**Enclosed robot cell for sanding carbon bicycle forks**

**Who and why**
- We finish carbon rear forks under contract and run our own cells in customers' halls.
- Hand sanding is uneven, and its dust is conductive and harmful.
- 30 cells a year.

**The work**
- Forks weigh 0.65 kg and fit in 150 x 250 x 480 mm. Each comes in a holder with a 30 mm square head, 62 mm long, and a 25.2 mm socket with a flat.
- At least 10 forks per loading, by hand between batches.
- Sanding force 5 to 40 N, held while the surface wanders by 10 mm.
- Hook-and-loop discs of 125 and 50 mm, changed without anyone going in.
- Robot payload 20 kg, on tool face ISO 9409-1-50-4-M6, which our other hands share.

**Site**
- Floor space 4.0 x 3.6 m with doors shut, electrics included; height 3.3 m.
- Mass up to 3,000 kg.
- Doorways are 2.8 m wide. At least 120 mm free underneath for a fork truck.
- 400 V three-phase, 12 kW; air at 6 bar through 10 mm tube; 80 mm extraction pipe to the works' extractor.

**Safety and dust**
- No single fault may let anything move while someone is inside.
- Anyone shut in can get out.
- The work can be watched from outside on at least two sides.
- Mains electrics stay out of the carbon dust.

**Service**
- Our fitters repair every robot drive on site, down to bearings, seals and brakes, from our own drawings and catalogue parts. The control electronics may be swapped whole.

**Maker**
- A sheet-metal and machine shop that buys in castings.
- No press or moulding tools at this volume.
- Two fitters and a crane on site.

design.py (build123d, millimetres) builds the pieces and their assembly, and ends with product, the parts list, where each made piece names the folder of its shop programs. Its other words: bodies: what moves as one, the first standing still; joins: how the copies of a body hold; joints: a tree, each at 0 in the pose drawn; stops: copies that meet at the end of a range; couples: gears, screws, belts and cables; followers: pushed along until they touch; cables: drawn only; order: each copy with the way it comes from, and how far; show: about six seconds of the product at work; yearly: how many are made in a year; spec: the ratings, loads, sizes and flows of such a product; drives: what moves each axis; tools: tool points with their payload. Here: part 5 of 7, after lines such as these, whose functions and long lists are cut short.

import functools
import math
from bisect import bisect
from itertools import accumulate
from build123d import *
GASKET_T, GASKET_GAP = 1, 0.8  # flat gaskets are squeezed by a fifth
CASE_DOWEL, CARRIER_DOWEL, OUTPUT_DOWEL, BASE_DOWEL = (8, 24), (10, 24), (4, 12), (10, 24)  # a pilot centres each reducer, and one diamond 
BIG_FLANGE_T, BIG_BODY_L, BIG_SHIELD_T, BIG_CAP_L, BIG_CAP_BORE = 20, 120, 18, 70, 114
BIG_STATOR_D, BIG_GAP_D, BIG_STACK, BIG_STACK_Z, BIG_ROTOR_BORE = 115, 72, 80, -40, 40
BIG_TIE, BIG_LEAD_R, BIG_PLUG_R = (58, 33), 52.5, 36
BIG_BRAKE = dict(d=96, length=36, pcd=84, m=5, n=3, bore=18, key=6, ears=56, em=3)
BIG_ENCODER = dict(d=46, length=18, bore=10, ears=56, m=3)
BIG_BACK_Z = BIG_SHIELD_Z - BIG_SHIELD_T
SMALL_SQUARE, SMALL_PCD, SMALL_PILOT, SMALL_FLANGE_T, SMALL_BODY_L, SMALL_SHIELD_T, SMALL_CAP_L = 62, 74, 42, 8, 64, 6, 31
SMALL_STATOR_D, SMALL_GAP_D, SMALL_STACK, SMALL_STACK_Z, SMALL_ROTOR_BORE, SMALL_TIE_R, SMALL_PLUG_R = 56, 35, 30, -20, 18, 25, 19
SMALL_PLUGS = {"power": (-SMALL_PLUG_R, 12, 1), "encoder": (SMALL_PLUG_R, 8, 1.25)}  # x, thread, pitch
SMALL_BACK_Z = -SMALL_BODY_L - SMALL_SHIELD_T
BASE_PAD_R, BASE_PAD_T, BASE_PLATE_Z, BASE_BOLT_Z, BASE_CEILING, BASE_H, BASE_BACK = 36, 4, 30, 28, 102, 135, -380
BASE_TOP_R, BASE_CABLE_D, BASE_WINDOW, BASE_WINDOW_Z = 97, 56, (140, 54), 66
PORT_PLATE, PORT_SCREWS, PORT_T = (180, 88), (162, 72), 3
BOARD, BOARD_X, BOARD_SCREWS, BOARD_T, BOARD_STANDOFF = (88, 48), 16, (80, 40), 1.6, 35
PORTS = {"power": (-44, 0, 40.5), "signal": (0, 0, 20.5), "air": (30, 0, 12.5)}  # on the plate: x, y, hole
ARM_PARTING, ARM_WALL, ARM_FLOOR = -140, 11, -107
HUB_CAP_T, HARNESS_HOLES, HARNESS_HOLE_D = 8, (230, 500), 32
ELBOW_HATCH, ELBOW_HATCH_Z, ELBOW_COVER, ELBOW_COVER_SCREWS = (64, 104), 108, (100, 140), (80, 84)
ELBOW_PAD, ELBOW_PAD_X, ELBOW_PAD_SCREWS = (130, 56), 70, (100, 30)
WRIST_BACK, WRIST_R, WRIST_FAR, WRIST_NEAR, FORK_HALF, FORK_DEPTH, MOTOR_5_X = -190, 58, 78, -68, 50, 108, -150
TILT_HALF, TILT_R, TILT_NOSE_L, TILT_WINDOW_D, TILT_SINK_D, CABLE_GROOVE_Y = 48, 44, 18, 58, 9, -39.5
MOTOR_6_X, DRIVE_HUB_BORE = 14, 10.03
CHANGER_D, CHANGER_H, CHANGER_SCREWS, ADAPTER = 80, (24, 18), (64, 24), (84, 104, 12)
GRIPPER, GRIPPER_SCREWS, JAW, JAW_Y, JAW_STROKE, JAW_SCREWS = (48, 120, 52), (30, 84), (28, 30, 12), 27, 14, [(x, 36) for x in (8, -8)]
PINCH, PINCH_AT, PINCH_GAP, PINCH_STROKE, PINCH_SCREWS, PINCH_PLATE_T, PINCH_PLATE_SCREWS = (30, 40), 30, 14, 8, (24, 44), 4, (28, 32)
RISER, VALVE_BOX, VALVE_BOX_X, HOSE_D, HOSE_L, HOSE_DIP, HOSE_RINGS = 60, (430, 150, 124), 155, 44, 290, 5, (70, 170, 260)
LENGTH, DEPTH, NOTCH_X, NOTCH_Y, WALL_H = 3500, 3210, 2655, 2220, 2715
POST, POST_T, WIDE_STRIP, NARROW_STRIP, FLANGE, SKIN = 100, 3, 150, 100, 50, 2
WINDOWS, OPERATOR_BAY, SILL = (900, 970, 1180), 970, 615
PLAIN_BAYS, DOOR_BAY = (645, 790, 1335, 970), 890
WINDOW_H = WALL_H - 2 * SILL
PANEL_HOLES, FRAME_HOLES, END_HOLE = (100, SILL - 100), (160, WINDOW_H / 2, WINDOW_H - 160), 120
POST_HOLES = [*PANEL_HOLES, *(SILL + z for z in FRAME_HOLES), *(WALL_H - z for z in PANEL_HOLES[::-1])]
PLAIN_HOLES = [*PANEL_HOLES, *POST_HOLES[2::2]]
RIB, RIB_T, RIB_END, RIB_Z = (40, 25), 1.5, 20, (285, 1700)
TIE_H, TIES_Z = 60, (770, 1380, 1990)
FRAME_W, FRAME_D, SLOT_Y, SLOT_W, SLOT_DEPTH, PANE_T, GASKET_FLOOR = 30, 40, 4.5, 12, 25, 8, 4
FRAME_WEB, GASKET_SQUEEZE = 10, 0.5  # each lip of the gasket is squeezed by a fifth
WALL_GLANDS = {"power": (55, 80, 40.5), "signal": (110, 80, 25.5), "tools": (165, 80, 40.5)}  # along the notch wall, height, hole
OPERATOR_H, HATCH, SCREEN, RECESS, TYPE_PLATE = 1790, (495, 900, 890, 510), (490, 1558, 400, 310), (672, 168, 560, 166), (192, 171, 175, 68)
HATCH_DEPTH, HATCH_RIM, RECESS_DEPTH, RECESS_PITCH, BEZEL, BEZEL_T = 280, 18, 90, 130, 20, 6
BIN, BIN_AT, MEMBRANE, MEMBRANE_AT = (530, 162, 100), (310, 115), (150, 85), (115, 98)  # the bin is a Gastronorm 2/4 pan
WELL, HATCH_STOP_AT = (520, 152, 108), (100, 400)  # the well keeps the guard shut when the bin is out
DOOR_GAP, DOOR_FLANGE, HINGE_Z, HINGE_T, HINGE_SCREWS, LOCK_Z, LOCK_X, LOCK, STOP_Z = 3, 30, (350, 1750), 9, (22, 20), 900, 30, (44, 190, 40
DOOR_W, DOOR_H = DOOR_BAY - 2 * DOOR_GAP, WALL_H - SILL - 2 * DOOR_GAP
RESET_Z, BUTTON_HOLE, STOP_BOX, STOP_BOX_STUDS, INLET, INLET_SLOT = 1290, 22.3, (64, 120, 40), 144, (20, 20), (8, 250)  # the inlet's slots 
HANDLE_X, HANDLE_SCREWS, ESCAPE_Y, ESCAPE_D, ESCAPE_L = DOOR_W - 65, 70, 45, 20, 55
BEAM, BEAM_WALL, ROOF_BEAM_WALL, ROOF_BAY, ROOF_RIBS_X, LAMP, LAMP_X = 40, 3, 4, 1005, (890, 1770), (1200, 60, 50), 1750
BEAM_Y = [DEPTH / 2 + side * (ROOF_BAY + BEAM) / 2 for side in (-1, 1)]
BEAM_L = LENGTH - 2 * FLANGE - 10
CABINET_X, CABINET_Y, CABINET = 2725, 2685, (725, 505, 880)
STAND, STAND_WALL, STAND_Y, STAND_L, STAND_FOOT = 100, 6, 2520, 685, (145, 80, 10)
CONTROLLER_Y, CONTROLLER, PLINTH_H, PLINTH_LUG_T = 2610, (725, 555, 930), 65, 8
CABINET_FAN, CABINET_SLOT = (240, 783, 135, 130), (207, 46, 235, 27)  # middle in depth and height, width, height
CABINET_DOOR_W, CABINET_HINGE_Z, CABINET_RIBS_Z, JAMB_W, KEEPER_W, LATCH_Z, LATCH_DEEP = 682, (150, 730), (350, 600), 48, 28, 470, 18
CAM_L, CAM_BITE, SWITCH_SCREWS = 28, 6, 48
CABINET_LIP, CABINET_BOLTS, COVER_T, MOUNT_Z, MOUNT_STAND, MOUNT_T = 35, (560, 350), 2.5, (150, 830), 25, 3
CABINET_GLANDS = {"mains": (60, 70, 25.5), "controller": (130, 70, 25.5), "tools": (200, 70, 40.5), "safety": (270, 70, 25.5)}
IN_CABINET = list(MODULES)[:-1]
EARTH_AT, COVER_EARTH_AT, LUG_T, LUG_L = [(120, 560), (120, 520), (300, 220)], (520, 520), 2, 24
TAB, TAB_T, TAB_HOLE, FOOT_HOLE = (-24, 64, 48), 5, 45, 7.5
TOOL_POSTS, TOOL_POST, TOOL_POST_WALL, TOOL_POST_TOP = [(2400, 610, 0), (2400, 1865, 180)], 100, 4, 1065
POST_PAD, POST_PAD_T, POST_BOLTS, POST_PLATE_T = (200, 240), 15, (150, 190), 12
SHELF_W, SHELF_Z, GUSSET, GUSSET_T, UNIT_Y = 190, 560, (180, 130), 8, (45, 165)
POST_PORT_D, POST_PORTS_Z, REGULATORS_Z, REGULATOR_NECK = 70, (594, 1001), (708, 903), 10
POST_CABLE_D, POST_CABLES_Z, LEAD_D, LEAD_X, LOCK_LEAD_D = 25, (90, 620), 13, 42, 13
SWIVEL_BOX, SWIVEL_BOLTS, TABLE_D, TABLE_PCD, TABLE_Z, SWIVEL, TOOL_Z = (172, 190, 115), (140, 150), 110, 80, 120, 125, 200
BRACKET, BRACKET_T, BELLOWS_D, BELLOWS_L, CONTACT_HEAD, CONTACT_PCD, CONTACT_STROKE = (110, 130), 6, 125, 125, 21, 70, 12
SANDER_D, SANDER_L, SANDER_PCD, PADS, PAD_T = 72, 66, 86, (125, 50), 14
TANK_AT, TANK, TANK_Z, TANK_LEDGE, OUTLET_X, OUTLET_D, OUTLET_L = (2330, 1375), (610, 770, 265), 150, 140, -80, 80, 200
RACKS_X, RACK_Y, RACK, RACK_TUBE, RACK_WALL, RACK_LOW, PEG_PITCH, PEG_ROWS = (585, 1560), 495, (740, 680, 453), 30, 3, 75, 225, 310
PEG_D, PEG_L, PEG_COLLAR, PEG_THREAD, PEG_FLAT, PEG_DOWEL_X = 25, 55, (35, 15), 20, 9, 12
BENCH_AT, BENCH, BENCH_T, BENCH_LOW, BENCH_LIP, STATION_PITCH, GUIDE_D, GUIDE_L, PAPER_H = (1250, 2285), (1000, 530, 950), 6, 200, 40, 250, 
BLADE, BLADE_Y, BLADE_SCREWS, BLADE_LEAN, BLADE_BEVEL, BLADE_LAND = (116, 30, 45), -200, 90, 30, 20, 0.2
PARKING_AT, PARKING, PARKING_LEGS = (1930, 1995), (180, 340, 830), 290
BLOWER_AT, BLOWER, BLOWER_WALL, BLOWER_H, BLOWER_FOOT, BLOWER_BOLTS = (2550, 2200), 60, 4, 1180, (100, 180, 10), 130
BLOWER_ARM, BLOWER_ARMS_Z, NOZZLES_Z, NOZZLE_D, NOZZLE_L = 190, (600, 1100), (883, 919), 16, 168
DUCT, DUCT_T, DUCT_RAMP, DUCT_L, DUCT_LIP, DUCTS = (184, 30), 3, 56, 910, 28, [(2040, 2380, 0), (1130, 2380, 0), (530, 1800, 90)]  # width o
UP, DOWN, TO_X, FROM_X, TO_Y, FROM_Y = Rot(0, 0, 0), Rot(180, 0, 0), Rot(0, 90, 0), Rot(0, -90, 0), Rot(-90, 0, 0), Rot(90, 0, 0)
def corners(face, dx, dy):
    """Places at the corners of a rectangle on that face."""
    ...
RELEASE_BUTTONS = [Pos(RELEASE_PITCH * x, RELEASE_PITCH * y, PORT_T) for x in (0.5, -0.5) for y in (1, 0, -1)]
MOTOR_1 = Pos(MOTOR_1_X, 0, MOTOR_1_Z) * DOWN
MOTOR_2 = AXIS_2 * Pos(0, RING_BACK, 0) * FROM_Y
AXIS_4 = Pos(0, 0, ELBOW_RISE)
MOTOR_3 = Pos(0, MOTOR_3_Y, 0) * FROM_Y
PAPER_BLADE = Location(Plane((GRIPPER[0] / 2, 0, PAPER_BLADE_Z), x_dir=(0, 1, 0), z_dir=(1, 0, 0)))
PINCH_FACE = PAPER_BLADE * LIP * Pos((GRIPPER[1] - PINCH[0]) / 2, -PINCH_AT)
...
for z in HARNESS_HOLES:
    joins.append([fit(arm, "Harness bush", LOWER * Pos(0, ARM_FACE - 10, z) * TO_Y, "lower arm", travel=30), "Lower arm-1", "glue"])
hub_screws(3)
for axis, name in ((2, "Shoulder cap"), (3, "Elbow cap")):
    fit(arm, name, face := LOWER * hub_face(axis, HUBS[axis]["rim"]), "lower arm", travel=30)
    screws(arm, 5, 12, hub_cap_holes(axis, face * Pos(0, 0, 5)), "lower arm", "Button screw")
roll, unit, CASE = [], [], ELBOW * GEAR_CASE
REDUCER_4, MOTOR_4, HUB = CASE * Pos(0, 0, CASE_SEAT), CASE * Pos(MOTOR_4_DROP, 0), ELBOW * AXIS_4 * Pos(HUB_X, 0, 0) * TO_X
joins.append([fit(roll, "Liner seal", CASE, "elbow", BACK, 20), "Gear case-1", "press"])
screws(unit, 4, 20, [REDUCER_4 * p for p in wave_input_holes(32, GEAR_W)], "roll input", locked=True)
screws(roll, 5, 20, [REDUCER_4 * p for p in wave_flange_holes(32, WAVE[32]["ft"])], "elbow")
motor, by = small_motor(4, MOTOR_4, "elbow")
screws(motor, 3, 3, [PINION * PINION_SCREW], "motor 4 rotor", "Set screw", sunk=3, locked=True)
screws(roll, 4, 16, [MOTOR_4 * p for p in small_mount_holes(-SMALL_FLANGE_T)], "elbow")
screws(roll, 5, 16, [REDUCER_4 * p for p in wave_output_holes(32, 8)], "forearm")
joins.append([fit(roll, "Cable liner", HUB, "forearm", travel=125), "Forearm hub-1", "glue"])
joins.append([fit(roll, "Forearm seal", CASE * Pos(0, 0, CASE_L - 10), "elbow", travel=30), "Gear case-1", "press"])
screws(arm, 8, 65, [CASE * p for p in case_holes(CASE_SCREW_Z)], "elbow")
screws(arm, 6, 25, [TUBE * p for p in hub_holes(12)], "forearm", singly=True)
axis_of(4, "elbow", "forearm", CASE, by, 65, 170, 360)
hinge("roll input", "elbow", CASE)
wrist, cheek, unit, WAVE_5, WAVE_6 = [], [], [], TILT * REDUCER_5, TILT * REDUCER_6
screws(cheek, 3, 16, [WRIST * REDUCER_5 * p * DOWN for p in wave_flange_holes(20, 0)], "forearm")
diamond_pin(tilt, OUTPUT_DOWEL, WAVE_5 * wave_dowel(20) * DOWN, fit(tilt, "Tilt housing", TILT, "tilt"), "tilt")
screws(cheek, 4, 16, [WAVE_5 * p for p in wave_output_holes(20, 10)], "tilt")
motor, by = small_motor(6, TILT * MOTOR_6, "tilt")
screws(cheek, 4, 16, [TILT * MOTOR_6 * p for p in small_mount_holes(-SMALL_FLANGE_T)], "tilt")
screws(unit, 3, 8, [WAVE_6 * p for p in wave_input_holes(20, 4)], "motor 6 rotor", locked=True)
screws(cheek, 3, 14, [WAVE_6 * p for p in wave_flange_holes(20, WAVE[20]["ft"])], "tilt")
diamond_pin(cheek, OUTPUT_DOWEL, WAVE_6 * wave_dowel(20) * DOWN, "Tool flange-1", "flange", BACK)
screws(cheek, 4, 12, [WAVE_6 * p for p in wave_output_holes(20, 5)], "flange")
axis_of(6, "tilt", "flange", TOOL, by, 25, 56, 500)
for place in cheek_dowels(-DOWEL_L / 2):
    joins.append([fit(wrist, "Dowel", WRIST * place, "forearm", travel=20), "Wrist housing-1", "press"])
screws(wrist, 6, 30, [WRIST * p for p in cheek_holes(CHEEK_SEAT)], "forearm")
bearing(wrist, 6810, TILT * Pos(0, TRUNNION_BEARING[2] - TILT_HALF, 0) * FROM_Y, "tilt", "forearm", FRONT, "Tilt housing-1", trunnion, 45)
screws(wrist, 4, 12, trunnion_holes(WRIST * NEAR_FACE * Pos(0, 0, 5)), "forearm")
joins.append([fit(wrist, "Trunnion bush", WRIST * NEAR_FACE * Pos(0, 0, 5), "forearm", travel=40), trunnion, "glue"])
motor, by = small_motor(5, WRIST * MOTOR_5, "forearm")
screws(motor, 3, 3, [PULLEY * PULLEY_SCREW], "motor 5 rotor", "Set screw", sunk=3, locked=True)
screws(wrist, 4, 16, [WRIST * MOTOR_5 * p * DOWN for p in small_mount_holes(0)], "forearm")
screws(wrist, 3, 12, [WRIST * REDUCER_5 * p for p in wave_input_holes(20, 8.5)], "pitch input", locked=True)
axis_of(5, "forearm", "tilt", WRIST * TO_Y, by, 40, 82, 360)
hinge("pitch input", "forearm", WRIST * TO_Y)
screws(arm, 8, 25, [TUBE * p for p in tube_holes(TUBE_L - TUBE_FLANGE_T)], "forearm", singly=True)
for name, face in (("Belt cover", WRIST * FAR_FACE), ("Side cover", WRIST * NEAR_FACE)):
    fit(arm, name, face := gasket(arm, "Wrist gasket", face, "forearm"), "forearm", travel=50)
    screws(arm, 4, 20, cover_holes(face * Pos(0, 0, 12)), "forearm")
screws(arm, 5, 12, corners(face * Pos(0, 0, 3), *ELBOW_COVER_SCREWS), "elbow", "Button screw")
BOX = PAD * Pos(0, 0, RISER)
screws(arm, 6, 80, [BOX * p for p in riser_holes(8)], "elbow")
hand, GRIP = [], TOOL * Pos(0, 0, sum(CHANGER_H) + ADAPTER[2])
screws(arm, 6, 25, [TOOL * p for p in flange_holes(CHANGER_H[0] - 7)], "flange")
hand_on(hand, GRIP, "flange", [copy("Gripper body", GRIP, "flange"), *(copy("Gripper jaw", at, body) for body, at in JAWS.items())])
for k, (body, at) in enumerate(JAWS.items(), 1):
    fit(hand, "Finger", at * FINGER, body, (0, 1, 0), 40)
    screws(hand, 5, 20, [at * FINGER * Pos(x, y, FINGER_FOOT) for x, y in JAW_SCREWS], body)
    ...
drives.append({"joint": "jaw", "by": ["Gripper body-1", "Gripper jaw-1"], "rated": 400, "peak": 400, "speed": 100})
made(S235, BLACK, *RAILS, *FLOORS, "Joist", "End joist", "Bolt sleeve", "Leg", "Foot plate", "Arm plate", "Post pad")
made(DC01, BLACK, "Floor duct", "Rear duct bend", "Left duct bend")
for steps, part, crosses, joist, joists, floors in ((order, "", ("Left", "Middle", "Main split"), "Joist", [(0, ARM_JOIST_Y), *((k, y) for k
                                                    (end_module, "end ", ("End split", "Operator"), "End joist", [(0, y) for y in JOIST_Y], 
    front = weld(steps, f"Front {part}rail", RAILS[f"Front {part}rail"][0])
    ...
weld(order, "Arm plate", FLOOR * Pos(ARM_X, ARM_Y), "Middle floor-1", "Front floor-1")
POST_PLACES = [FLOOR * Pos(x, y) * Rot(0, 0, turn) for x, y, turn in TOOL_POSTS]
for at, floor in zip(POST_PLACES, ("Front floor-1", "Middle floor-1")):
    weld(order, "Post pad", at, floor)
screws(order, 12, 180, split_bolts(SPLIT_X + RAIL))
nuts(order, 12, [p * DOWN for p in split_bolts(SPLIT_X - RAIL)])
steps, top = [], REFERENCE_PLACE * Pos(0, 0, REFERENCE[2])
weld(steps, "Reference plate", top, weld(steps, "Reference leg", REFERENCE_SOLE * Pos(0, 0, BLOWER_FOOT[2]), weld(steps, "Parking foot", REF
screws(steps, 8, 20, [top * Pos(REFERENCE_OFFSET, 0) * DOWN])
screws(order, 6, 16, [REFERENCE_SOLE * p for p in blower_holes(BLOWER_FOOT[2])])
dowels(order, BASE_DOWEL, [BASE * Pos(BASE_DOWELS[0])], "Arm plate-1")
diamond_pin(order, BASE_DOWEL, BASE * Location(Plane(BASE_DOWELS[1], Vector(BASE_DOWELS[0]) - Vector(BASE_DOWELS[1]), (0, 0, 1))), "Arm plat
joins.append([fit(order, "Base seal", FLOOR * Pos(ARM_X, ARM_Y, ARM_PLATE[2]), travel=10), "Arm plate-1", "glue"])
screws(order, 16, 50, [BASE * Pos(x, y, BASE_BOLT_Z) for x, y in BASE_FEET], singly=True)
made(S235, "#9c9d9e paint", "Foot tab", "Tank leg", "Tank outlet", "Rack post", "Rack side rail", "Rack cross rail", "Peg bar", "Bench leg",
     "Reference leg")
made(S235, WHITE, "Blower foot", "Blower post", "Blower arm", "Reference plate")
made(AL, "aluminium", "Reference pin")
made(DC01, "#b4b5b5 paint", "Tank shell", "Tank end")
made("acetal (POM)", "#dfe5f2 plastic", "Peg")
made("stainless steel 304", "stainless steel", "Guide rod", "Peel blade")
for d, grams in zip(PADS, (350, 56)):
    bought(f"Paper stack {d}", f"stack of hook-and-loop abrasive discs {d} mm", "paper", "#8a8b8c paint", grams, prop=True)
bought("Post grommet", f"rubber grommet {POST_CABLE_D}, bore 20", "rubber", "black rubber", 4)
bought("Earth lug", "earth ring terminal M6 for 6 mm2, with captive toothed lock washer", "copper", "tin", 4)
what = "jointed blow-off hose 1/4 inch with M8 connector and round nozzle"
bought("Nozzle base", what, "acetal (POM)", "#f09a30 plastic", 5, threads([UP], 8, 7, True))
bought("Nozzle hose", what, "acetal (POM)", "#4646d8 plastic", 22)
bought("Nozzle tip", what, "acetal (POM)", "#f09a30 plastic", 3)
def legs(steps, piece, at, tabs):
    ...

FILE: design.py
def rails_between(steps, posts, at, size, tube_size, z, along_x=None, along_y=None):
    """Welds rails between four posts, and gives those that run along y."""
    x, y = size[0] / 2 - tube_size / 2, size[1] / 2 - tube_size / 2
    for k, side in enumerate((1, -1)) if along_x else ():
        weld(steps, along_x, at * Pos(tube_size / 2 - x, side * y, z) * TO_X, posts[k], posts[k + 2], toward=(0, side, 0))
    return [weld(steps, along_y, at * Pos(side * x, tube_size / 2 - y, z) * TO_Y * Rot(0, 0, 90), *posts[2 * k:2 * k + 2], toward=(side, 0, 0)) for k, side in enumerate((1, -1))]


def stand_down(name, steps, at, tabs, travel=60):
    group(order, name, steps, (0, 0, 1), travel)
    screws(order, 6, 12, [at * p * Pos(TAB_HOLE, 0, TAB_T) for p in tabs], kind="Button screw")


def nozzle(at):
    step(order, [copy("Nozzle base", at), copy("Nozzle hose", at * Pos(0, 0, 24)), copy("Nozzle tip", at * Pos(0, 0, 24 + NOZZLE_L))], way(at), 10)


steps, at = [], TANK_PLACE * Pos(0, 0, TANK_Z)
shell = weld(steps, "Tank shell", at, *legs(steps, "Tank leg", TANK_PLACE, TANK_FEET))
for face in (TO_Y, FROM_Y):
    weld(steps, "Tank end", at * Pos(0, 0, TANK[2] / 2) * face * Pos(0, 0, TANK[1] / 2 - SKIN), shell, toward=way(face))
weld(steps, "Tank outlet", at * Pos(OUTLET_X, 0, -OUTLET_L), shell, toward=(0, 0, -1))
stand_down("tank", steps, TANK_PLACE, TANK_FEET)
for k, at in enumerate(RACK_PLACES, 1):
    steps, seats = [], [at * Pos(x * PEG_PITCH, y * PEG_ROWS / 2, RACK_LOW + RACK_TUBE / 2) for x in (-1, 0, 1) for y in (1, -1)]
    posts = legs(steps, "Rack post", at, RACK_FEET)
    low = rails_between(steps, posts, at, RACK, RACK_TUBE, RACK_LOW, along_y="Rack side rail")
    for side in (1, -1):
        weld(steps, "Peg bar", at * Pos(RACK_TUBE - RACK[0] / 2, side * PEG_ROWS / 2, RACK_LOW) * TO_X, *low)
    rails_between(steps, posts, at, RACK, RACK_TUBE, RACK[2] - RACK_TUBE / 2, "Rack cross rail", "Rack side rail")
    pegs = []
    for place in seats:
        pinned = []
        pegs.append(fit(pinned, "Peg", place))
        dowels(pinned, OUTPUT_DOWEL, [place * Pos(PEG_DOWEL_X, 0) * DOWN], pegs[-1])
        group(steps, pegs[-1].lower(), pinned, (0, 0, 1), 20)
    screws(steps, 8, 20, [p * Pos(0, 0, -RACK_WALL) * DOWN for p in seats], via=[0, 0, -RACK_TUBE])
    stand_down(f"rack {k}", steps, at, RACK_FEET)
    step(order, forks := [copy("Fork", p * Pos(0, 0, PEG_COLLAR[1])) for p in seats], (0, 0, 1), PEG_L + 5)
    joins += [[fork, peg, "rests"] for fork, peg in zip(forks, pegs)]
steps, top = [], BENCH_PLACE * Pos(0, 0, BENCH[2])
posts = legs(steps, "Bench leg", BENCH_PLACE, BENCH_FEET)
for z in (BENCH_LOW, BENCH[2] - BEAM / 2):
    rails_between(steps, posts, BENCH_PLACE, BENCH, BEAM, z, "Bench long rail", "Bench short rail")
weld(steps, "Bench top", top, *posts)
step(steps, [copy("Guide rod", top * p) for p in GUIDES], (0, 0, 1), 10)
screws(steps, 6, 16, [top * p * Pos(0, 0, -BENCH_T) * DOWN for p in GUIDES], kind="Button screw")
stand_down("paper changer", steps, BENCH_PLACE, BENCH_FEET)
joins.append([fit(order, "Waste bin", top * DISC_BIN, travel=BIN[2] + 10), "Bench top-1", "rests"])
for station, d in zip(STATIONS, STACKS):
    joins.append([fit(order, f"Paper stack {d}", top * station * MAGAZINE, travel=GUIDE_L + 5), "Bench top-1", "rests"])
    fit(order, "Peel blade", blade := top * station * Pos(0, BLADE_Y), travel=10)
    screws(order, 6, 10, [blade * p for p in blade_holes(RIB_T)], kind="Button screw")
    nozzle(top * station * NOZZLE_SEAT)
steps, soles = [], [PARKING_PLACE * foot for foot in PARKING_FEET]
posts = [weld(steps, "Parking leg", at * Pos(0, 0, BLOWER_FOOT[2]), weld(steps, "Parking foot", at)) for at in soles]
nest = weld(steps, "Parking plate", PARKING_PLACE * Pos(0, 0, PARKING[2]), *posts)
group(order, "parking stand", steps, (0, 0, 1), 60)
screws(order, 6, 16, [at * p for at in soles for p in blower_holes(BLOWER_FOOT[2])])
steps, PAPER_HAND = [], PARKING_PLACE * NESTS[0] * Pos(0, 0, PARKING[2] + BENCH_T) * DOWN * Rot(0, 0, 90)
joins.append([hand_on(steps, PAPER_HAND, "cell", [copy("Vacuum head", PAPER_HAND)]), nest, "rests"])
lip = fit(steps, "Peel blade", blade := PAPER_HAND * PAPER_BLADE, travel=10)
screws(steps, 6, 10, [blade * p for p in blade_holes(RIB_T)], kind="Button screw")
clamp, PINCH_PLACE = [], PAPER_HAND * PINCH_FACE
fit(clamp, "Pinch plate", PAPER_HAND)
step(clamp, unit := [copy("Pinch clamp", PINCH_PLACE), copy("Pinch rod", PINCH_PLACE, "pinch")], way(PAPER_HAND, (0, -1, 0)), 10)
screws(clamp, 5, 10, [PINCH_PLACE * p for p in pinch_holes(PINCH_PLATE_T)])
group(steps, "pinch clamp", clamp, way(PAPER_HAND, (0, 1, 0)), 50)
screws(steps, 5, 10, [PAPER_HAND * p for p in pinch_plate_holes(PINCH_PLATE_T)])
joints.append({"name": "pinch", "type": "slide", "on": "cell", "moves": "pinch", "at": spot(PINCH_PLACE), "axis": way(PINCH_PLACE, BACK), "range": [0, PINCH_STROKE]})
stops += [{"joint": "pinch", "at": 0, "between": unit[::-1]}, {"joint": "pinch", "at": PINCH_STROKE, "between": [unit[1], lip]}]
drives.append({"joint": "pinch", "by": unit, "rated": 100, "peak": 100, "speed": 100})
group(order, "paper hand", steps)
order.append({"put": ["@paper hand"], "path": [[0, 0, 8], [PARKING[0], 0, 0]]})
steps, at = [], BLOWER_PLACE * Pos(0, 0, BLOWER_FOOT[2])
post = weld(steps, "Blower post", at, weld(steps, "Blower foot", BLOWER_PLACE))
for z in BLOWER_ARMS_Z:
    weld(steps, "Blower arm", at * Pos(-BLOWER / 2, 0, z) * FROM_X, post, toward=(-1, 0, 0))
group(order, "blow-off stand", steps, (0, 0, 1), 60)
screws(order, 6, 16, [BLOWER_PLACE * p for p in blower_holes(BLOWER_FOOT[2])])
order.append({"put": [copy("Post grommet", at * BLOWER_INLET)], "in_place": "opened"})
for face in BLOWER_NOZZLES:
    nozzle(at * face)
bought("Field box", "terminal box 24 V and 48 V, IP67, with air manifold, safety dump valve and six blow-off valves", "PC", "#3c3d3e plastic", 1600)
fit(order, "Field box", FIELD_PLACE, travel=20)
screws(order, 5, 8, [FIELD_PLACE * p for p in module_holes("Field box", 3)])
fit(order, "Earth lug", FLOOR_EARTH, travel=10)
screws(order, 6, 10, [FLOOR_EARTH * Pos(0, 0, LUG_T)], kind="Button screw")
for at in DUCT_PLACES:
    fit(order, "Floor duct", at, travel=60)
    screws(order, 6, 10, [at * p for p in duct_holes(DUCT_T)], kind="Button screw")
steps = []
weld(steps, "Left duct bend", BENDS[-1], fit(steps, "Rear duct bend", BENDS[1]), toward=(0, -1, 0))
group(order, "duct bend", steps, (0, 0, 1), 60)
screws(order, 6, 10, [at * p for side, at in BENDS.items() for p in bend_holes(side, DUCT_T)], kind="Button screw")

# ---- tool posts, each with two swivelling, compliant sanders
made(S235, "#9a9a96 paint", "Tool post", "Post foot", "Post top", "Post shelf", "Post gusset", "Tool bracket")
tool_heads = []
bought("Regulator", "precision pressure regulator, 0 to 6 bar, neck M20 x 1.5 with two rear ports for 4 mm tube", "zinc", "#3c3d3e plastic", 300, threads([UP], 20, REGULATOR_NECK, True))
what = "servo swivel unit with worm gear and a feed-through for air and power, 48 V, 30 N m, 90 degrees a second"
bought("Swivel box", what, "aluminium", "#9ba0a6 paint", 7500, threads(corners(DOWN, *SWIVEL_BOLTS), 8, 18))
bought("Swivel table", what, "steel", "bright steel", 2400, threads(table_holes(0), 6, 13))
what = f"active contact flange, pneumatic cylinder with proportional valve in a bellows, 100 N, {CONTACT_STROKE} mm stroke, 24 V"
bought("Contact flange", what, "aluminium", "#2c2c2e plastic", 2000, threads(contact_holes(0), 6, 13))
bought("Contact plate", what, "aluminium", "aluminium", 500, threads(sander_holes(CONTACT_END), 5, 10))
what = "brushless sander motor 48 V 350 W, 8000 rpm, spindle 5/16-24"
bought("Sander", what, "aluminium", "#4a4b4d paint", 650)
bought("Sander spindle", what, "steel", "bright steel", 450, threads([Pos(0, 0, PAD_Z)], 7.94, 13, pitch=1.058))
for d, colour, grams in zip(PADS, ("#e2dc3c plastic", "#3c3d3e plastic"), (110, 25)):
    bought(f"Pad {d}", f"hook-and-loop sanding pad {d} mm with its abrasive disc, stud 5/16-24", "PA6", colour, grams, threads([UP], 7.94, 10, True, 1.058))
    bought(f"Disc {d}", pieces[f"Pad {d}"]["bought"], "paper", "#55565a paint", 6)


def sanding_tool(name, at, turn, pad):
    swivel, slide, spindle, turned = f"{name} swivel", f"{name} slide", f"{name} spindle", at * Rot(0, 0, turn)
    contact = turned * CONTACT
    steps, sander = [], contact * Pos(0, 0, CONTACT_END)
    step(steps, unit := [copy("Swivel box", Pos(at.position)), copy("Swivel table", turned, swivel)], (0, 0, 1), 30)
    fit(steps, "Tool bracket", turned, swivel, travel=20)
    screws(steps, 6, 16, [turned * p for p in table_holes(BRACKET_T)], swivel, "Button screw")
    step(steps, flange := [copy("Contact flange", contact, swivel), copy("Contact plate", contact, slide)], (0, 0, 1), 130)
    screws(steps, 6, 16, [contact * p for p in contact_holes(-BRACKET_T)], swivel, "Button screw")
    step(steps, motor := [copy("Sander", sander, slide), copy("Sander spindle", sander, spindle)], way(sander), 10)
    screws(steps, 5, 16, [sander * p for p in sander_holes(6)], slide, locked=True)
    step(steps, [copy(f"Pad {pad}", sander * Pos(0, 0, PAD_Z), spindle), copy(f"Disc {pad}", sander * Pos(0, 0, PAD_Z + PAD_T), spindle)], way(sander), 12)
    group(order, name, steps, (0, 0, 1), 30)
    screws(order, 8, 25, corners(at * Pos(0, 0, -POST_PLATE_T) * DOWN, *SWIVEL_BOLTS), singly=True)
    tool_heads.append((swivel, slide, turned))
    hinge(swivel, "cell", at, (-SWIVEL, 0))
    joints.append({"name": slide, "type": "slide", "on": swivel, "moves": slide, "at": spot(contact), "axis": way(contact), "range": [-CONTACT_STROKE / 2, CONTACT_STROKE / 2]})
    stops.extend({"joint": slide, "at": end, "between": flange[::-1]} for end in joints[-1]["range"])
    hinge(spindle, slide, sander)
    # the swivel has no brake: its worm locks itself
    drives.extend([{"joint": swivel, "by": unit, "rated": 30, "peak": 60, "speed": 90, "brake": True}, {"joint": slide, "by": flange, "rated": 100, "peak": 100, "speed": 100},
                   {"joint": spindle, "by": motor, "rated": 0.4, "peak": 1, "speed": 48000}])


for side, at, turn in zip(("front", "rear"), POST_PLACES, (0, SWIVEL)):
    steps, shelf = [], at * Pos(0, 0, SHELF_Z)
    post = weld(steps, "Tool post", at * Pos(0, 0, POST_Z), weld(steps, "Post foot", at * Pos(0, 0, POST_PAD_T)))
    weld(steps, "Post top", at * Pos(0, 0, TOOL_POST_TOP), post)
    weld(steps, "Post gusset", shelf * Pos(0, TOOL_POST / 2) * Location(Plane.YZ), post, weld(steps, "Post shelf", shelf, post, toward=way(at, (0, 1, 0))), toward=way(at, (0, 1, 0)))
    group(order, f"{side} post", steps)
    order.append({"put": [f"@{side} post"], "path": [[0, 0, 20], way(at, (0, -60, 0))]})
    screws(order, 12, 25, corners(at * Pos(0, 0, POST_Z), *POST_BOLTS))
    order.append({"put": [copy("Post grommet", at * Pos(0, TOOL_POST / 2, z) * TO_Y) for z in POST_CABLES_Z], "in_place": "opened"})
    for level, y, z, pad in zip(("upper", "lower"), UNIT_Y, (TOOL_POST_TOP, SHELF_Z), PADS):
        sanding_tool(f"{side} {level}", at * Pos(0, y, z + POST_PLATE_T), turn, pad)
    for face in regulator_faces(1):
        fit(order, "Regulator", Pos(at.position) * Pos(0, 0, POST_Z) * face, travel=12)

# ---- housing: stiffeners are spot welded, liners and roof sheets MIG welded, type plate and membrane stuck on; the rest is screwed
RIB_BAYS = sorted({*WINDOWS, *PLAIN_BAYS})
made(DC01, WHITE, "Corner post", "Hinge post", "Inner post", "Wide strip", "Strip tie", "Narrow strip", "Lock strip", "Door", "Door header", "Operator panel", "Operator header", "Hatch frame", *ROOFS,
     *(f"Short panel {w}" for w in RIB_BAYS), *(f"Tall panel {w}" for w in PLAIN_BAYS), *(f"Stiffener {w}" for w in RIB_BAYS))
made(DC01, "#c9caca paint", "Hatch liner", "Hatch side", "Hatch port side", "Bin well", "Recess liner")
made(S235, WHITE, "Roof beam", "Roof rib")
made("aluminium 6063-T6", "aluminium", "Frame upright", *(f"Frame bar {w}" for w in WINDOWS))
made("PC", "clear", *(f"Pane {w}" for w in WINDOWS))
made(AL_SHEET, "#1c1c1e paint", "Type plate")
for w in WINDOWS:
    bought(f"Gasket {w}", f"glazing channel EPDM {SLOT_W} x {SLOT_DEPTH} for {PANE_T} mm, {2 * (w + WINDOW_H) / 1000:.1f} m", "rubber EPDM", "#77787a rubber", round(0.3 * (w + WINDOW_H)))
bought("Screen", "panel PC with 17 inch touch screen, 24 V 40 W, IP65", "aluminium", "#e2e3e4 paint", 4500, threads(bezel_holes(SCREEN, 0), 4, BEZEL_T - 1))
bought("Waste bin", "Gastronorm pan 2/4, 100 deep", "PC", "#1c1c1e plastic", 420)
bought("Cable membrane", "self-adhesive cable entry membrane 150 x 85", "rubber", "#2c2c2e rubber", 30)
bought_panel_part("Air fitting", "self-sealing bulkhead push-in fitting M16, 10 mm tube", "nickel", 35, 16.5, 18)
bought_panel_part("Stop button", "mushroom emergency stop, 22 mm hole, latching, two NC contacts", "red plastic", 56, BUTTON_HOLE, 13, "PA6")
bought_panel_part("Reset button", "push button with guard collar, 22 mm hole, 24 V, normally open", "blue plastic", 25, BUTTON_HOLE, 14, "PA6")
bought("Stop box", "control box 24 V, IP67, with latching emergency stop, two NC contacts, and one push button", "PA6", "#e2c81c plastic", 220)
bought("Inlet filter", "self-adhesive filter mat G4, 430 x 290", "foam", "white plastic", 30)
bought("Hole cap", "push-in cover cap for an 11.5 mm hole", "PA6", "#8b8f94 plastic", 1)
for leaf in ("fixed", "moving"):
    bought(f"Hinge {leaf} leaf", "die-cast door hinge 66 x 70, 180 degrees, 40 kg a pair", "zinc", "black paint", 120)
bought("Guard lock", "solenoid guard lock 24 V, 2000 N, with two-channel door and lock contacts, escape release inside and keyed release outside", "PA6", "#c0281e plastic", 600)
bought("Door handle", "door handle with coded tongue for a guard lock", "zinc", "black paint", 900, threads(handle_holes(0), 6, 12))
bought("Lamp", "sealed LED machine lamp 24 V 36 W, IP67", "PC", "white plastic", 1600)
GLANDS = {hole: f"Gland M{hole - 0.5:g}" for _, _, hole in [*WALL_GLANDS.values(), *CABINET_GLANDS.values()]}
for hole, name in GLANDS.items():
    bought_panel_part(name, f"cable gland M{hole - 0.5:g} x 1.5, nylon, IP68", "black plastic", hole, hole, 12, "PA6")
pieces["Roof stud"], pieces["Wall stud"] = {"bought": "STUD M6x12"}, {"bought": "STUD M6x15"}


def wall_screws(steps, length, *lots, at=UP, body="cell", inside=True, sunk=0):
    for lot in lots:
        screws(steps, 6, length, [at * p for p in lot], body, "Button screw", way(at, (0, 45, 0)) if steps is order and inside else None, sunk=sunk)


def stiffened(name, width, at, heights, rib=None, body="cell"):
    steps = []
    sheet = fit(steps, name, at, body)
    for z in heights:
        weld(steps, f"Stiffener {rib or width}", at * Pos(width / 2, SKIN, z), sheet, toward=way(at, (0, 1, 0)), body=body)
    return steps


def set_panel(steps, width, at, holes, on_floor):
    """Slides a panel in between its posts from outside, and screws it on."""
    if len(steps) > 1:
        group(order, f"panel {len(order)}", steps, way(at, (0, -1, 0)), 350)
    else:
        step(order, steps[0]["put"], way(at, (0, -1, 0)), 60)
    wall_screws(order, 10, *side_holes(width, holes, SKIN), at=at)
    wall_screws(order, 12, *[end_holes(width, SKIN)] * on_floor, at=at)

def window_bay(width, at):
    steps, sill, upper = [], at * Pos(0, 0, SILL), at * Pos(0, 0, SILL + WINDOW_H)
    set_panel(stiffened(f"Short panel {width}", width, at, RIB_Z[:1]), width, at, PANEL_HOLES, True)
    fit(steps, f"Pane {width}", glass := sill * Pos(width / 2, SLOT_Y + SLOT_W / 2, WINDOW_H / 2) * FROM_Y)
    steps.append({"put": [copy(f"Gasket {width}", glass)], "in_place": "wound"})
    for name, place in (("Frame upright", sill), ("Frame upright", upper * Pos(width, 0) * Rot(0, 180, 0)), (f"Frame bar {width}", sill * Pos(width, 0) * FROM_X), (f"Frame bar {width}", upper * TO_X)):
        fit(steps, name, place, side=(-1, 0, 0), travel=35)
    group(order, f"window {len(order)}", steps, way(at, (0, -1, 0)), 60)
    wall_screws(order, 20, *side_holes(width, FRAME_HOLES, FRAME_WEB), at=sill, sunk=FRAME_W - FRAME_WEB)
    for upright, holes in zip((steps[2]["put"][0], steps[3]["put"][0]), side_holes(width, FRAME_HOLES, FRAME_W)):
        order.append({"put": (caps := [copy("Hole cap", sill * p) for p in holes]), "path": [way(sill * holes[0], (0, 0, 6)), way(at, (0, 45, 0))]})
        joins.extend([cap, upright, "press"] for cap in caps)
    set_panel(stiffened(f"Short panel {width}", width, upper, ()), width, upper, PANEL_HOLES, True)
    wall_screws(order, 12, end_holes(width, SILL - SKIN, DOWN), at=at)


def plain_bay(width, at):
    steps = stiffened(f"Short panel {width}", width, at, RIB_Z[:1]) + stiffened(f"Tall panel {width}", width, at * Pos(0, 0, SILL), [RIB_Z[1] - SILL])
    wall_screws(steps, 12, end_holes(width, SILL + SKIN), at=at)
    nuts(steps, 6, [at * p for p in end_holes(width, SILL - SKIN, DOWN)])
    for x, z, hole in WALL_GLANDS.values() if width == PLAIN_BAYS[1] else ():
        panel_part(steps, GLANDS[hole], at * Pos(x, 0, z) * FROM_Y, SKIN)
    set_panel(steps, width, at, PLAIN_HOLES, True)


def operator_bay(width, at):
    steps, inward, upper = [], way(at, (0, 1, 0)), at * Pos(0, 0, OPERATOR_H)
    wall, hatch = fit(steps, "Operator panel", at), at * Pos(HATCH[0] - HATCH[2] / 2, SKIN, HATCH[1] - HATCH[3] / 2)
    liner, port = weld(steps, "Hatch liner", hatch, wall, toward=inward), hatch * Location(Plane.YZ.offset(HATCH[2]))
    weld(steps, "Hatch side", near := hatch * Location(Plane.YZ.offset(-SKIN)), liner, toward=inward)
    weld(steps, "Bin well", hatch * Pos(BIN_AT[0] - WELL[0] / 2, BIN_AT[1] + WELL[1] / 2, -SKIN - WELL[2]) * FROM_Y, liner, toward=inward)
    side = weld(steps, "Hatch port side", port, liner, toward=inward)
    weld(steps, "Recess liner", recess := at * Pos(RECESS[0] + RECESS[2] / 2 + SKIN, SKIN + RECESS_DEPTH, RECESS[1] - RECESS[3] / 2 - SKIN) * Rot(0, 0, 180), wall, toward=inward)
    weld(steps, "Hatch frame", at * on_wall(HATCH), wall, toward=way(at, (0, -1, 0)))
    joins.extend([[fit(steps, "Type plate", at * on_wall(TYPE_PLATE), travel=10), wall, "glue"], [fit(steps, "Cable membrane", port * Pos(*MEMBRANE_AT) * DOWN, travel=10), side, "glue"]])
    for hole in recess_holes(SKIN):
        panel_part(steps, "Air fitting", recess * hole, SKIN)
    panel_part(steps, "Stop button", near * Pos(*HATCH_STOP_AT, SKIN), SKIN, 60)
    for face in HATCH_SCREW_FACES:
        screws(steps, 6, 10, [hatch * face], kind="Button screw")
        nuts(steps, 6, [hatch * face * Pos(0, 0, -SKIN) * DOWN])
    fit(steps, "Screen", at * on_wall(SCREEN), travel=70)
    screws(steps, 4, 6, [at * on_wall(SCREEN) * p for p in bezel_holes(SCREEN, -SKIN)], kind="Button screw")
    set_panel(steps, width, at, POST_HOLES[1:4:2], True)
    set_panel(stiffened("Operator header", width, upper, ()), width, upper, HEADER_HOLES, False)
    order.append({"put": [pan := copy("Waste bin", hatch * Pos(*BIN_AT))], "path": [[0, 0, BIN[2] + 20], way(at, (0, -300, 0))]})
    joins.append([pan, liner, "rests"])


def door_bay(width, at):
    upper = at * Pos(0, 0, SILL + WINDOW_H)
    steps = stiffened("Door header", width, upper, ())
    joins.append([fit(steps, "Inlet filter", upper * INLET_FACE, travel=10), "Door header-1", "glue"])
    set_panel(steps, width, upper, PANEL_HOLES, False)


def put_hinges(steps, at, heights, body, t):
    """Screws two hinges to a door of that thickness, in its doorway; gives the place of its joint and its stop when open."""
    pins = [at * Pos(DOOR_GAP / 2, -HINGE_T, z) for z in heights]
    for pin in pins:
        step(steps, leaves := [copy("Hinge fixed leaf", pin), copy("Hinge moving leaf", pin, body)], way(at, (0, -1, 0)), 20)
    wall_screws(steps, 16, hinge_holes(1, -5, heights), at=at, body=body)
    nuts(steps, 6, [at * p * DOWN for p in hinge_holes(1, t, heights)], body)
    return pins[0] * DOWN, {"joint": body, "at": 180, "between": leaves[::-1]}


def hang_door(at):
    leaf, strip = at * Pos(DOOR_GAP, 0, DOOR_GAP), at * Pos(DOOR_BAY, 0)
    fit(order, "Guard lock", strip * LOCK_FACE, travel=ESCAPE_L + 5)
    screws(order, 6, 20, [strip * LOCK_FACE * p for p in lock_holes(10)], kind="Button screw")
    panel_part(order, "Stop button", strip * STOP_FACE, POST_T, 60)
    panel_part(order, "Reset button", strip * RESET_FACE, POST_T, 60)
    steps = stiffened("Door", DOOR_W, leaf, RIB_Z, WINDOWS[0], "door")
    fit(steps, "Door handle", leaf * HANDLE_FACE, "door", travel=20)
    wall_screws(steps, 12, handle_holes(-SKIN), at=leaf * HANDLE_FACE, body="door")
    pin, open_stop = put_hinges(steps, at, HINGE_Z, "door", SKIN)
    group(order, "door", steps, way(at, (0, -1, 0)), 60)
    wall_screws(order, 16, hinge_holes(-1, -5), at=at, inside=False)
    hinge("door", "cell", pin, (0, 180), holds_by="hand")  # open, it swings freely; shut, the guard lock holds its tongue
    stops.extend([{"joint": "door", "at": 0, "between": ["Door handle-1", "Guard lock-1"]}, open_stop])


def stand_post(kind, at, before, after):
    """Presses a nut into each hole that the bays on both sides use; the shop does so before coating"""
    steps, used = [], {"window": POST_HOLES, "plain": PLAIN_HOLES, "operator": POST_HOLES[1:4:2] + POST_HOLES[4::2], "door": POST_HOLES[-2:]}
    post = fit(steps, kind, at)
    for side, (bay, width, place) in enumerate((after, before)):
        clinch_nuts(steps, 6, [place * p * DOWN for p in side_holes(width, used[bay], -POST_T)[side]], post)
    if kind == "Hinge post":
        clinch_nuts(steps, 6, [after[2] * p * DOWN for p in hinge_holes(-1, POST_T)], post)
    if kind == "Lock strip":
        clinch_nuts(steps, 6, [at * LOCK_FACE * p * DOWN for p in lock_holes(-POST_T)], post)
    for z in TIES_Z if kind == "Wide strip" else ():
        weld(steps, "Strip tie", at * Pos(WIDE_STRIP / 2, FLANGE, z) * FROM_Y, post, toward=way(at, (0, 1, 0)))
    if kind == "Narrow strip":
        face = at * STOP_BOX_FACE
        step(steps, studs := [copy("Wall stud", face * p) for p in stop_box_holes(-POST_T)], way(face, BACK), 15)
        joins.extend([stud, post, "press"] for stud in studs)
        fit(steps, "Stop box", face, travel=60)
        nuts(steps, 6, [face * p for p in stop_box_holes(3)])
    group(order, post.lower(), steps, (0, 0, 1), 60)


WALL = list(wall_parts())
for k in range(0, len(WALL), 2):
    stand_post(WALL[k][0], WALL[k][2], WALL[k - 1], WALL[k + 1])
for kind, width, at in BAYS:
    {"window": window_bay, "plain": plain_bay, "operator": operator_bay, "door": door_bay}[kind](width, at)
# the roof travels in three sections: the spine with its beams, then a front and a rear section that are screwed on to it
steps, CEILING = [], FLOOR * Pos(0, 0, WALL_H)
BEAMS, RIBS_Y = [CEILING * Pos((LENGTH - BEAM_L) / 2, y, -BEAM / 2) * TO_X for y in BEAM_Y], (BEAM_Y[0] - BEAM / 2 - ROOF_BAY, *(y + BEAM / 2 for y in BEAM_Y))


def roof_rib(steps, x, bay, *others, toward=(0, 0, 1)):
    return weld(steps, "Roof rib", CEILING * Pos(x, RIBS_Y[bay], -BEAM / 2) * TO_Y * Rot(0, 0, 90), *others, toward=toward)


def roof_studs(steps, *names):
    for name in names:
        step(steps, studs := [copy("Roof stud", p) for p in ROOF_STUDS if within(p, *ROOFS[name])], (0, 0, 1), 15)
        joins.extend([stud, f"{name}-1", "press"] for stud in studs)


beams = [weld(steps, "Roof beam", BEAMS[0])]
edge, ribs = roof_rib(steps, NOTCH_X, 0, beams[0]), [roof_rib(steps, x, 1, beams[0]) for x in (*ROOF_RIBS_X, NOTCH_X)]
beams.append(weld(steps, "Roof beam", BEAMS[1], *ribs))
weld(steps, "Middle roof", CEILING, *ribs, *beams)
weld(steps, "Operator roof", CEILING, edge, *beams)
roof_studs(steps, "Middle roof", "Operator roof")
for beam in BEAMS:
    fit(steps, "Lamp", beam * LAMP_FACE, travel=20)
    screws(steps, 4, 8, [beam * LAMP_FACE * p for p in lamp_holes(3)], kind="Button screw")
group(order, "roof spine", steps, (0, 0, 1), 150)
for name, bay in (("Front roof", 0), ("Rear roof", 2)):
    steps = []
    sheet = fit(steps, name, CEILING)
    for x in ROOF_RIBS_X:
        roof_rib(steps, x, bay, sheet, toward=(0, 0, -1))
    roof_studs(steps, name)
    group(order, name.lower(), steps, (0, 0, 1), 80)
screws(order, 5, 10, [CEILING * p for p in ROOF_SCREWS], kind="Button screw")
pieces["Button screw M5x10"]["finish"] = WHITE
DOORWAY = next(at for kind, _, at in BAYS if kind == "door")
INSIDE_DOOR = (DOORWAY * Pos(DOOR_BAY / 2, 200, DOOR_H - 100)).position
for at, place in [(at, at * p) for _, width, at in BAYS for p in end_holes(width, WALL_H - SKIN, DOWN)]:  # the fitter brings the nuts in by the door
    moves = [way(place, (0, 0, 60)), way(at, (0, 200, -74))]
    here = sum(map(Vector, moves), place.position)
    moves += [[-max(0, here.X - NOTCH_X + 200), 0, 0], [INSIDE_DOOR.X - min(here.X, NOTCH_X - 200), INSIDE_DOOR.Y - here.Y, INSIDE_DOOR.Z - here.Z], way(DOORWAY, (0, -400, 0))]
    order.append({"put": [copy("Nut M6", place)], "path": [move for move in moves if any(move)]})
hang_door(DOORWAY)

# ---- stand, robot controller and cell cabinet
made(S235, "#c4c5c5 paint", "Stand foot", "Stand rail", "Stand bar")
made(DC01, "#d4d5d5 paint", "Cabinet shell", "Cabinet side", "Cabinet vent side", "Cabinet cover", "Cabinet jamb", "Cabinet keeper", "Hinge pad", "Mounting plate")
what = "robot controller, 400 V 5 kVA, with six servo drives, motion computer, brake supply, two-channel safe stop, fieldbus and safety-rated axis and zone monitoring"
bought("Controller", what, "steel", "#d3d6d2 paint", 135000, threads([CABINET_ON_CONTROLLER * p for p in cabinet_bolts(0)], 8, 18))
bought("Controller plinth", what, "steel", "#5a5b5c paint", 11000)
bought("Controller filter", what, "aluminium", "#9a9ca0 paint", 1500)
bought("Controller duct", what, "steel", WHITE, 2500)
bought("Controller socket", what, "PA6", "#efe6d8 plastic", 300)
bought("Filter fan", "filter fan 24 V 6 W, 55 m3/h, IP54", "ABS", "#111112 plastic", 450, threads(bezel_holes(CABINET_FAN, 0), 4, BEZEL_T - 1))
bought("Slot filter", "self-adhesive exhaust filter mat 265 x 57", "foam", "#111112 plastic", 8)
bought("Switch handle", "lockable door-coupling handle for a 6 mm square shaft", "PA6", "#c0281e plastic", 40)
what = "quarter-turn cabinet latch with square insert, friction O-ring and cam"
bought_panel_part("Latch housing", what, "nickel", 40, BUTTON_HOLE, LATCH_DEEP, "zinc")
bought("Latch insert", what, "zinc", "nickel", 17)
bought("Latch cam", what, "steel", "zinc steel", 26)
for name, what, grams in zip(IN_CABINET, ("power supply 400 V to 24 V 20 A and 48 V 30 A, with breakers", "safety PLC 24 V, two-channel inputs, with network gateway", "pair of safety contactors 48 V 40 A DC, 24 V coils",
                                       "servo drive 48 V, eight axes, 10 A each, with safe torque off", "circuit breaker 400 V C25, 3-pole, with residual current trip type B",
                                       "main switch 400 V 32 A, 3-pole, with extension shaft"), (3000, 600, 800, 1800, 700, 320)):
    bought(name, what, "PC", "#8b8f94 plastic", grams)
steps, lift = [], STAND_FOOT[2] + STAND / 2
tabs = [weld(steps, "Stand foot", STAND_PLACE * p) for p in STAND_FEET]
rails = [weld(steps, "Stand rail", STAND_PLACE * Pos(side * (CABINET[0] - STAND) / 2, -STAND_L / 2, lift) * TO_Y, *tabs[2 * k:2 * k + 2]) for k, side in enumerate((1, -1))]
for side in (1, -1):
    weld(steps, "Stand bar", STAND_PLACE * Pos(STAND - CABINET[0] / 2, side * (STAND_L / 2 - STAND_FOOT[1] - STAND / 2 - 10), lift) * TO_X, *rails)
group(order, "cabinet stand", steps, (0, 0, 1), 60)
screws(order, 6, 16, [STAND_PLACE * p * STAND_HOLE * Pos(0, 0, STAND_FOOT[2]) for p in STAND_FEET])
CONTROL = FLOOR * Pos(CABINET_X, CONTROLLER_Y, STAND_FOOT[2] + STAND)
step(order, [copy(name, CONTROL) for name in ("Controller plinth", "Controller", "Controller filter", "Controller duct", "Controller socket")], (0, 0, 1), 60)
screws(order, 6, 16, [CONTROL * p for p in controller_lugs(PLINTH_LUG_T)], singly=True)
steps, CASE_AT = [], CONTROL * CABINET_ON_CONTROLLER
shell, vent = weld(steps, "Cabinet shell", CASE_AT), CASE_AT * Location(Plane.YZ.offset(CABINET[0] - SKIN))
mount, behind = [], Pos(0, 0, -MOUNT_T) * DOWN
joins.append([fit(mount, "Mounting plate", CASE_AT), shell, "weld"])
clinch_nuts(mount, 5, [CASE_AT * module_face(name) * p * behind for name in IN_CABINET for p in module_holes(name, 0)], "Mounting plate-1")
clinch_nuts(mount, 6, [CASE_AT * face * behind for face in EARTH_FACES], "Mounting plate-1")
group(steps, "mounting plate", mount, (0, 1, 0), 60)
weld(steps, "Cabinet keeper", CASE_AT, shell, weld(steps, "Cabinet side", CASE_AT * Location(Plane.YZ), shell, toward=(-1, 0, 0)), toward=(0, 1, 0))

side, jamb, doorway = weld(steps, "Cabinet vent side", vent, shell, toward=(1, 0, 0)), [], CASE_AT * CABINET_DOORWAY
clinch_nuts(jamb, 6, [doorway * p * DOWN for p in hinge_holes(-1, COVER_T + SKIN, CABINET_HINGE_Z)], fit(jamb, "Cabinet jamb", CASE_AT))
group(steps, "cabinet jamb", jamb, (0, 1, 0), 30)
joins += [["Cabinet jamb-1", other, "weld"] for other in (shell, side)]
for z in CABINET_HINGE_Z:
    weld(steps, "Hinge pad", doorway * Pos(DOOR_GAP / 2 - HINGE_SCREWS[0], COVER_T, z) * FROM_Y, "Cabinet jamb-1", toward=(0, 1, 0))
fit(steps, "Filter fan", fan := vent * Pos(*CABINET_FAN[:2], SKIN), travel=60)
screws(steps, 4, 6, [fan * p for p in bezel_holes(CABINET_FAN, -SKIN)], kind="Button screw")
joins.append([fit(steps, "Slot filter", vent * Pos(*CABINET_SLOT[:2]) * DOWN, travel=10), side, "glue"])
for name in IN_CABINET:
    fit(steps, name, CASE_AT * module_face(name), travel=40)
    screws(steps, 5, 10, [CASE_AT * module_face(name) * p for p in module_holes(name, 3)])
step(steps, [copy("Earth lug", CASE_AT * face) for face in EARTH_FACES], (0, 1, 0), 10)
wall_screws(steps, 10, [face * Pos(0, 0, LUG_T) for face in EARTH_FACES], at=CASE_AT)
for x, z, hole in CABINET_GLANDS.values():
    panel_part(steps, GLANDS[hole], CASE_AT * Pos(x, 0, z) * FROM_Y, SKIN)
group(order, "cabinet", steps, (0, 0, 1), 60)
screws(order, 8, 16, [CASE_AT * p for p in cabinet_bolts(SKIN)], via=[0, CABINET[1], 300], singly=True)
steps, leaf, latch = [], "cabinet door", CASE_AT * LATCH_FACE
cover = fit(steps, "Cabinet cover", CASE_AT, leaf)
for z in CABINET_RIBS_Z:
    weld(steps, f"Stiffener {PLAIN_BAYS[0]}", doorway * Pos(CABINET_DOOR_W / 2 + DOOR_GAP, COVER_T, z), cover, toward=(0, -1, 0), body=leaf)
step(steps, unit := [copy("Latch housing", latch, leaf), copy("Latch insert", latch, "cabinet latch")], way(latch), 25)
fit(steps, "Latch housing nut", latch * Pos(0, 0, -COVER_T) * DOWN, leaf, travel=25)
fit(steps, "Latch cam", latch, "cabinet latch", BACK, 25)
wall_screws(steps, 12, [COVER_EARTH * Pos(0, 0, -COVER_T) * DOWN], at=CASE_AT, body=leaf)
fit(steps, "Earth lug", CASE_AT * COVER_EARTH, leaf, travel=15)
nuts(steps, 6, [CASE_AT * COVER_EARTH * Pos(0, 0, LUG_T)], leaf)
pin, open_stop = put_hinges(steps, doorway, CABINET_HINGE_Z, leaf, COVER_T)
group(order, "cabinet door", steps)
order.append({"put": ["@cabinet door"], "path": [[CAM_BITE + 0.5, 0, 0], [0, 90, 0]]})
fit(order, "Switch handle", CASE_AT * SWITCH_FACE, leaf, travel=20)
screws(order, 4, 8, [CASE_AT * SWITCH_FACE * p for p in switch_holes(4)], leaf, "Button screw")
wall_screws(order, 16, hinge_holes(-1, -5, CABINET_HINGE_Z), at=doorway, inside=False)
hinge("cabinet latch", leaf, latch, holds_by=unit)
hinge(leaf, "cell", pin, (0, 180), holds_by="hand", after={"cabinet latch": 90})
stops += [{"joint": leaf, "at": 0, "between": [cover, shell]}, open_stop]

# ---------------------------------------------------------------- cables
# Supply rails
#   400 V, 3 phases and earth, 18 A, 4 mm2 throughout: mains cable > main switch > circuit breaker > robot controller and power supply. Both stay on during a stop.
#   400 V motor phases, 9 A and 27 A peak (axes 1 to 3), 1.5 A and 4.5 A peak (axes 4 to 6): the controller's six drives > floor cable > base power port > arm harness > motor plug > stator. Both are flexing cable with a polyurethane sheath.
#   24 V, 3.3 A for the brakes: controller > signal cable > base signal port > brake board > harness > motor plug > brake coil. The controller's switched line lifts all six;
#     its standing 24 V feeds six guarded buttons, each of which lifts one brake while it is held.
#   5 V and serial data for the six encoders, 24 V for the gripper's valves and jaw sensors: controller > signal cable > harness > motor plug (encoder plug on axes 4 to 6); harness > valve box > changer > gripper.
#   48 V, 30 A, 6 mm2: power supply > contactor pair > tool drive > tool cable > field box > four swivel units > four sanders.
#   24 V, 20 A: power supply > safety PLC > filter fan, contactor coils; control cable > field box > valves, contact flanges, lamps, screen, guard lock, stop and reset buttons.
#   Fieldbus: robot controller > safety cable > safety PLC > tool drive; control cable > field box > contact flanges, valves, screen.
#   Air, 6 bar: recess fitting (the other three are spare) > field box > regulators > swivel units > contact flanges; > six nozzles; > base air port > valve box > changer > hand.
#     On the paper hand the ejector's air also shuts the pinch clamp.
#   Dust: inlet filter over the door > cell > tank > outlet > the works' extractor, which is not part of the cell.
#   Earth: mains cable > its own lug on the mounting plate; straps bond the power supply and the cabinet's door, the tool cable's earth core the skid, the floor cable's the arm.
#   Stop: three stop buttons (hatch, door, inside) and the guard lock open two channels of the safety PLC. Through the safety cable the controller stops the arm, cuts its drives' torque
#     and lets the brakes fall; the PLC drops both contactors, the tool drive and the dump valve. A restart needs the clear button inside, the door locked, then the reset button outside.
cables, BLUE, EARTH, WIRING = [], "#4646d8 plastic", "#7aa832 plastic", "#8b8f94 plastic"


def cable(d, *legs, finish="black rubber"):
    """Each leg is a body, a place and the corners that lie in it; corners are rounded to well over three diameters."""
    stations = [(body, (place * Pos(*p)).position) for body, place, *points in legs for p in points]
    runs = [(b - a).normalized() for (_, a), (_, b) in zip(stations, stations[1:])]
    through = [(*stations[0], runs[0])]
    for (body, p), a, b in zip(stations[1:], runs, runs[1:]):
        back = 3.3 * d * math.tan(math.radians(a.get_angle(b)) / 2)
        through += [(body, p - a * back, a), (body, p + b * back, b)] if back > 1 else [(body, p, b)]
    through.append((*stations[-1], runs[-1]))
    cables.append({"d": d, "finish": finish, "through": [[body, [round(v, 1) for v in p], [round(v, 3) for v in run]] for body, p, run in through]})


def leads(d, count, body, place, *points):
    """Single wires side by side."""
    for k in range(count):
        cable(d, (body, place * Pos(0, 1.1 * d * (k - (count - 1) / 2)), *points))


def big_plug(motor, body, out=70):
    end = BIG_BACK_Z - BIG_CAP_L - 26
    return body, motor, (-BIG_PLUG_R, 0, end - out), (-BIG_PLUG_R, 0, end)


# in the arm
FORE, ARM_MIDDLE, POWER_Y, PORT_END = ELBOW * AXIS_4, ARM_PARTING - 12, PORTS["power"][0], BASE_BACK - GASKET_GAP - PORT_T + 14
BOARD_BACK, BOARD_FRONT, TURRET_OUT = BASE_BACK - GASKET_GAP + BOARD_STANDOFF, BASE_BACK - GASKET_GAP + BOARD_STANDOFF + 14, (0, 0, 335)
cable(20, ("cell", BASE, (PORT_END, POWER_Y, BASE_WINDOW_Z), (-280, POWER_Y, BASE_WINDOW_Z), (-170, 0, 25), (0, 0, 25)), ("turret", BASE, TURRET_OUT, (-30, -95, 380), (-30, -95, 520), (-74, 10, 640)),
      ("lower arm", LOWER, (0, 30, HARNESS_HOLES[0]), (0, ARM_MIDDLE - 14, HARNESS_HOLES[0]), (0, ARM_MIDDLE - 10, HARNESS_HOLES[1]), (0, 0, HARNESS_HOLES[1])),
      ("elbow", ELBOW, (-290, 0, -110), (-290, 0, ELBOW_HATCH_Z), (-90, 0, ELBOW_HATCH_Z)))
cable(4, ("cell", BASE, (PORT_END, PORTS["signal"][0], BASE_WINDOW_Z), (BOARD_BACK, PORTS["signal"][0], BASE_WINDOW_Z)))
for place in RELEASE_BUTTONS:
    cable(3, ("cell", RELEASE * place, (0, 0, -14), (0, 0, -26)), ("cell", BASE, (BOARD_FRONT, BOARD_X + place.position.Y / 4, BASE_WINDOW_Z + 14)))
cable(6, ("cell", BASE, (BOARD_FRONT, BOARD_X, BASE_WINDOW_Z), (-280, BOARD_X, BASE_WINDOW_Z), (-170, 0, 25)))
cable(6, ("cell", BASE, (PORT_END, PORTS["air"][0], BASE_WINDOW_Z), (-352, PORTS["air"][0], 25), (-170, 0, 25)), finish=BLUE)
cable(9, ("turret", BASE, (0, 0, 275), (-12, 90, 330), (-40, 110, 450), (-70, 90, 590)), big_plug(BASE * MOTOR_1, "turret"))
cable(9, ("turret", BASE, (0, 0, 275), (20, 130, 330), (60, 400, 370)), big_plug(BASE * MOTOR_2, "turret"))
cable(9, ("elbow", ELBOW, (-190, 0, ELBOW_HATCH_Z), (-170, 130, 70), (-120, 400, 20)), big_plug(ELBOW * MOTOR_3, "elbow"))
cable(10, ("elbow", ELBOW, (-190, 0, ELBOW_HATCH_Z), (-170, 0, 335)), ("elbow", BOX, (VALVE_BOX_X - ELBOW_PAD_X - VALVE_BOX[0] / 2, 0, VALVE_BOX[2] / 2)))
SMALL_END = SMALL_BACK_Z - SMALL_CAP_L
for d, (x, m, _) in zip((6, 4), SMALL_PLUGS.values()):  # to each wrist motor: one cable for phases and brake, one for the encoder
    side, lane, end = math.copysign(1, x), 3.5 if x < 0 else -2.5, SMALL_END - 9
    cable(d, ("elbow", ELBOW, (-90, 0, ELBOW_HATCH_Z)), ("elbow", MOTOR_4, (-SMALL_PLUG_R - 22, 0, SMALL_END - 50), (x, 0, SMALL_END - 25), (x, 0, SMALL_END - 1.3 * m)))
    inward = [("elbow", ELBOW, (-90, 0, ELBOW_HATCH_Z)), ("elbow", FORE, (120, lane, -4)), ("forearm", FORE, (380, lane, -4))]
    round_the_plug = [(MOTOR_5_X - 10, -21, -20), (MOTOR_5_X + x, -21, -22)] if x > 0 else []
    cable(d, *inward, ("forearm", WRIST, (-230, -21, -8 * (x > 0)), *round_the_plug, (MOTOR_5_X + x - 0.66 * m * (x < 0), -21, -0.66 * m * (x > 0))))
    inward = [("elbow", ELBOW, (-90, 0, ELBOW_HATCH_Z)), ("elbow", FORE, (120, lane, 4)), ("forearm", FORE, (380, lane, 4))]
    cable(d, *inward, ("forearm", WRIST, (-230, -24, 16 + lane), (-135, -26, 16 + lane), (-135, -79, 6 + lane), (-3, -79, lane)),
          ("tilt", TILT, (-3, CABLE_GROOVE_Y + 4, lane), (MOTOR_6_X + end, CABLE_GROOVE_Y + 4, lane), (MOTOR_6_X + end, -0.66 * m, -x + 4 * side)))
for y in (-3.5, 3.5):  # one tube unlocks the changer, the other works the hand
    cable(6, ("elbow", BOX * HOSE_MOUTH, (0, y, 0), (0, y, HOSE_L + 90)), ("forearm", WRIST, (40, y, 190)), ("flange", TOOL, (-150, y - 60, 12), (-CHANGER_D / 2, y, 12)), finish=BLUE)
for body, at in (("flange", GRIP), ("cell", PAPER_HAND * Rot(0, 0, 180))):
    cable(5, (body, at, (0, CHANGER_D / 2, -21), (0, 100, -21), (0, 100, 24), (0, GRIPPER[1] / 2, 24)), finish=BLUE)
cable(4, ("elbow", BOX * HOSE_MOUTH, (6, 0, 0), (6, 0, HOSE_L + 90)), ("forearm", WRIST, (40, 0, 197)), ("flange", TOOL, (-150, -60, 19), (-CHANGER_D / 2, 0, 19)))  # the jaw sensors, through the changer's contacts
cable(3, ("flange", GRIP, (0, -CHANGER_D / 2, -21), (0, -85, -21), (0, -85, 24), (0, -GRIPPER[1] / 2, 24)))
cable(4, ("cell", PAPER_HAND, (0, 45, GRIPPER[2]), (0, 45, 70), (-28, 45, 105)), ("cell", PINCH_PLACE, (0, 0, PINCH_GAP + PINCH[1] + 30), (0, 0, PINCH_GAP + PINCH[1])), finish=BLUE)
for axis, motor, body in ((1, BASE * MOTOR_1, "turret"), (2, BASE * MOTOR_2, "turret"), (3, ELBOW * MOTOR_3, "elbow")):  # from each plug to the stator, the brake and the encoder
    inside, coil = BIG_BACK_Z - BIG_CAP_L + 6.5, BIG_BACK_Z - BIG_BRAKE["length"]
    cable(4, (body, motor, (-BIG_PLUG_R, 7, inside + 1), (0, BIG_LEAD_R, inside + 12), (0, BIG_LEAD_R, BIG_STACK_Z - BIG_STACK)))
    leads(1.5, 2, body, motor, (-BIG_PLUG_R, -4, inside), (-BIG_PLUG_R, -4, coil))
    leads(1.5, 2, body, motor, (-BIG_PLUG_R + 3, 0, inside), (-BIG_ENCODER["d"] / 2, 0, coil - 10))
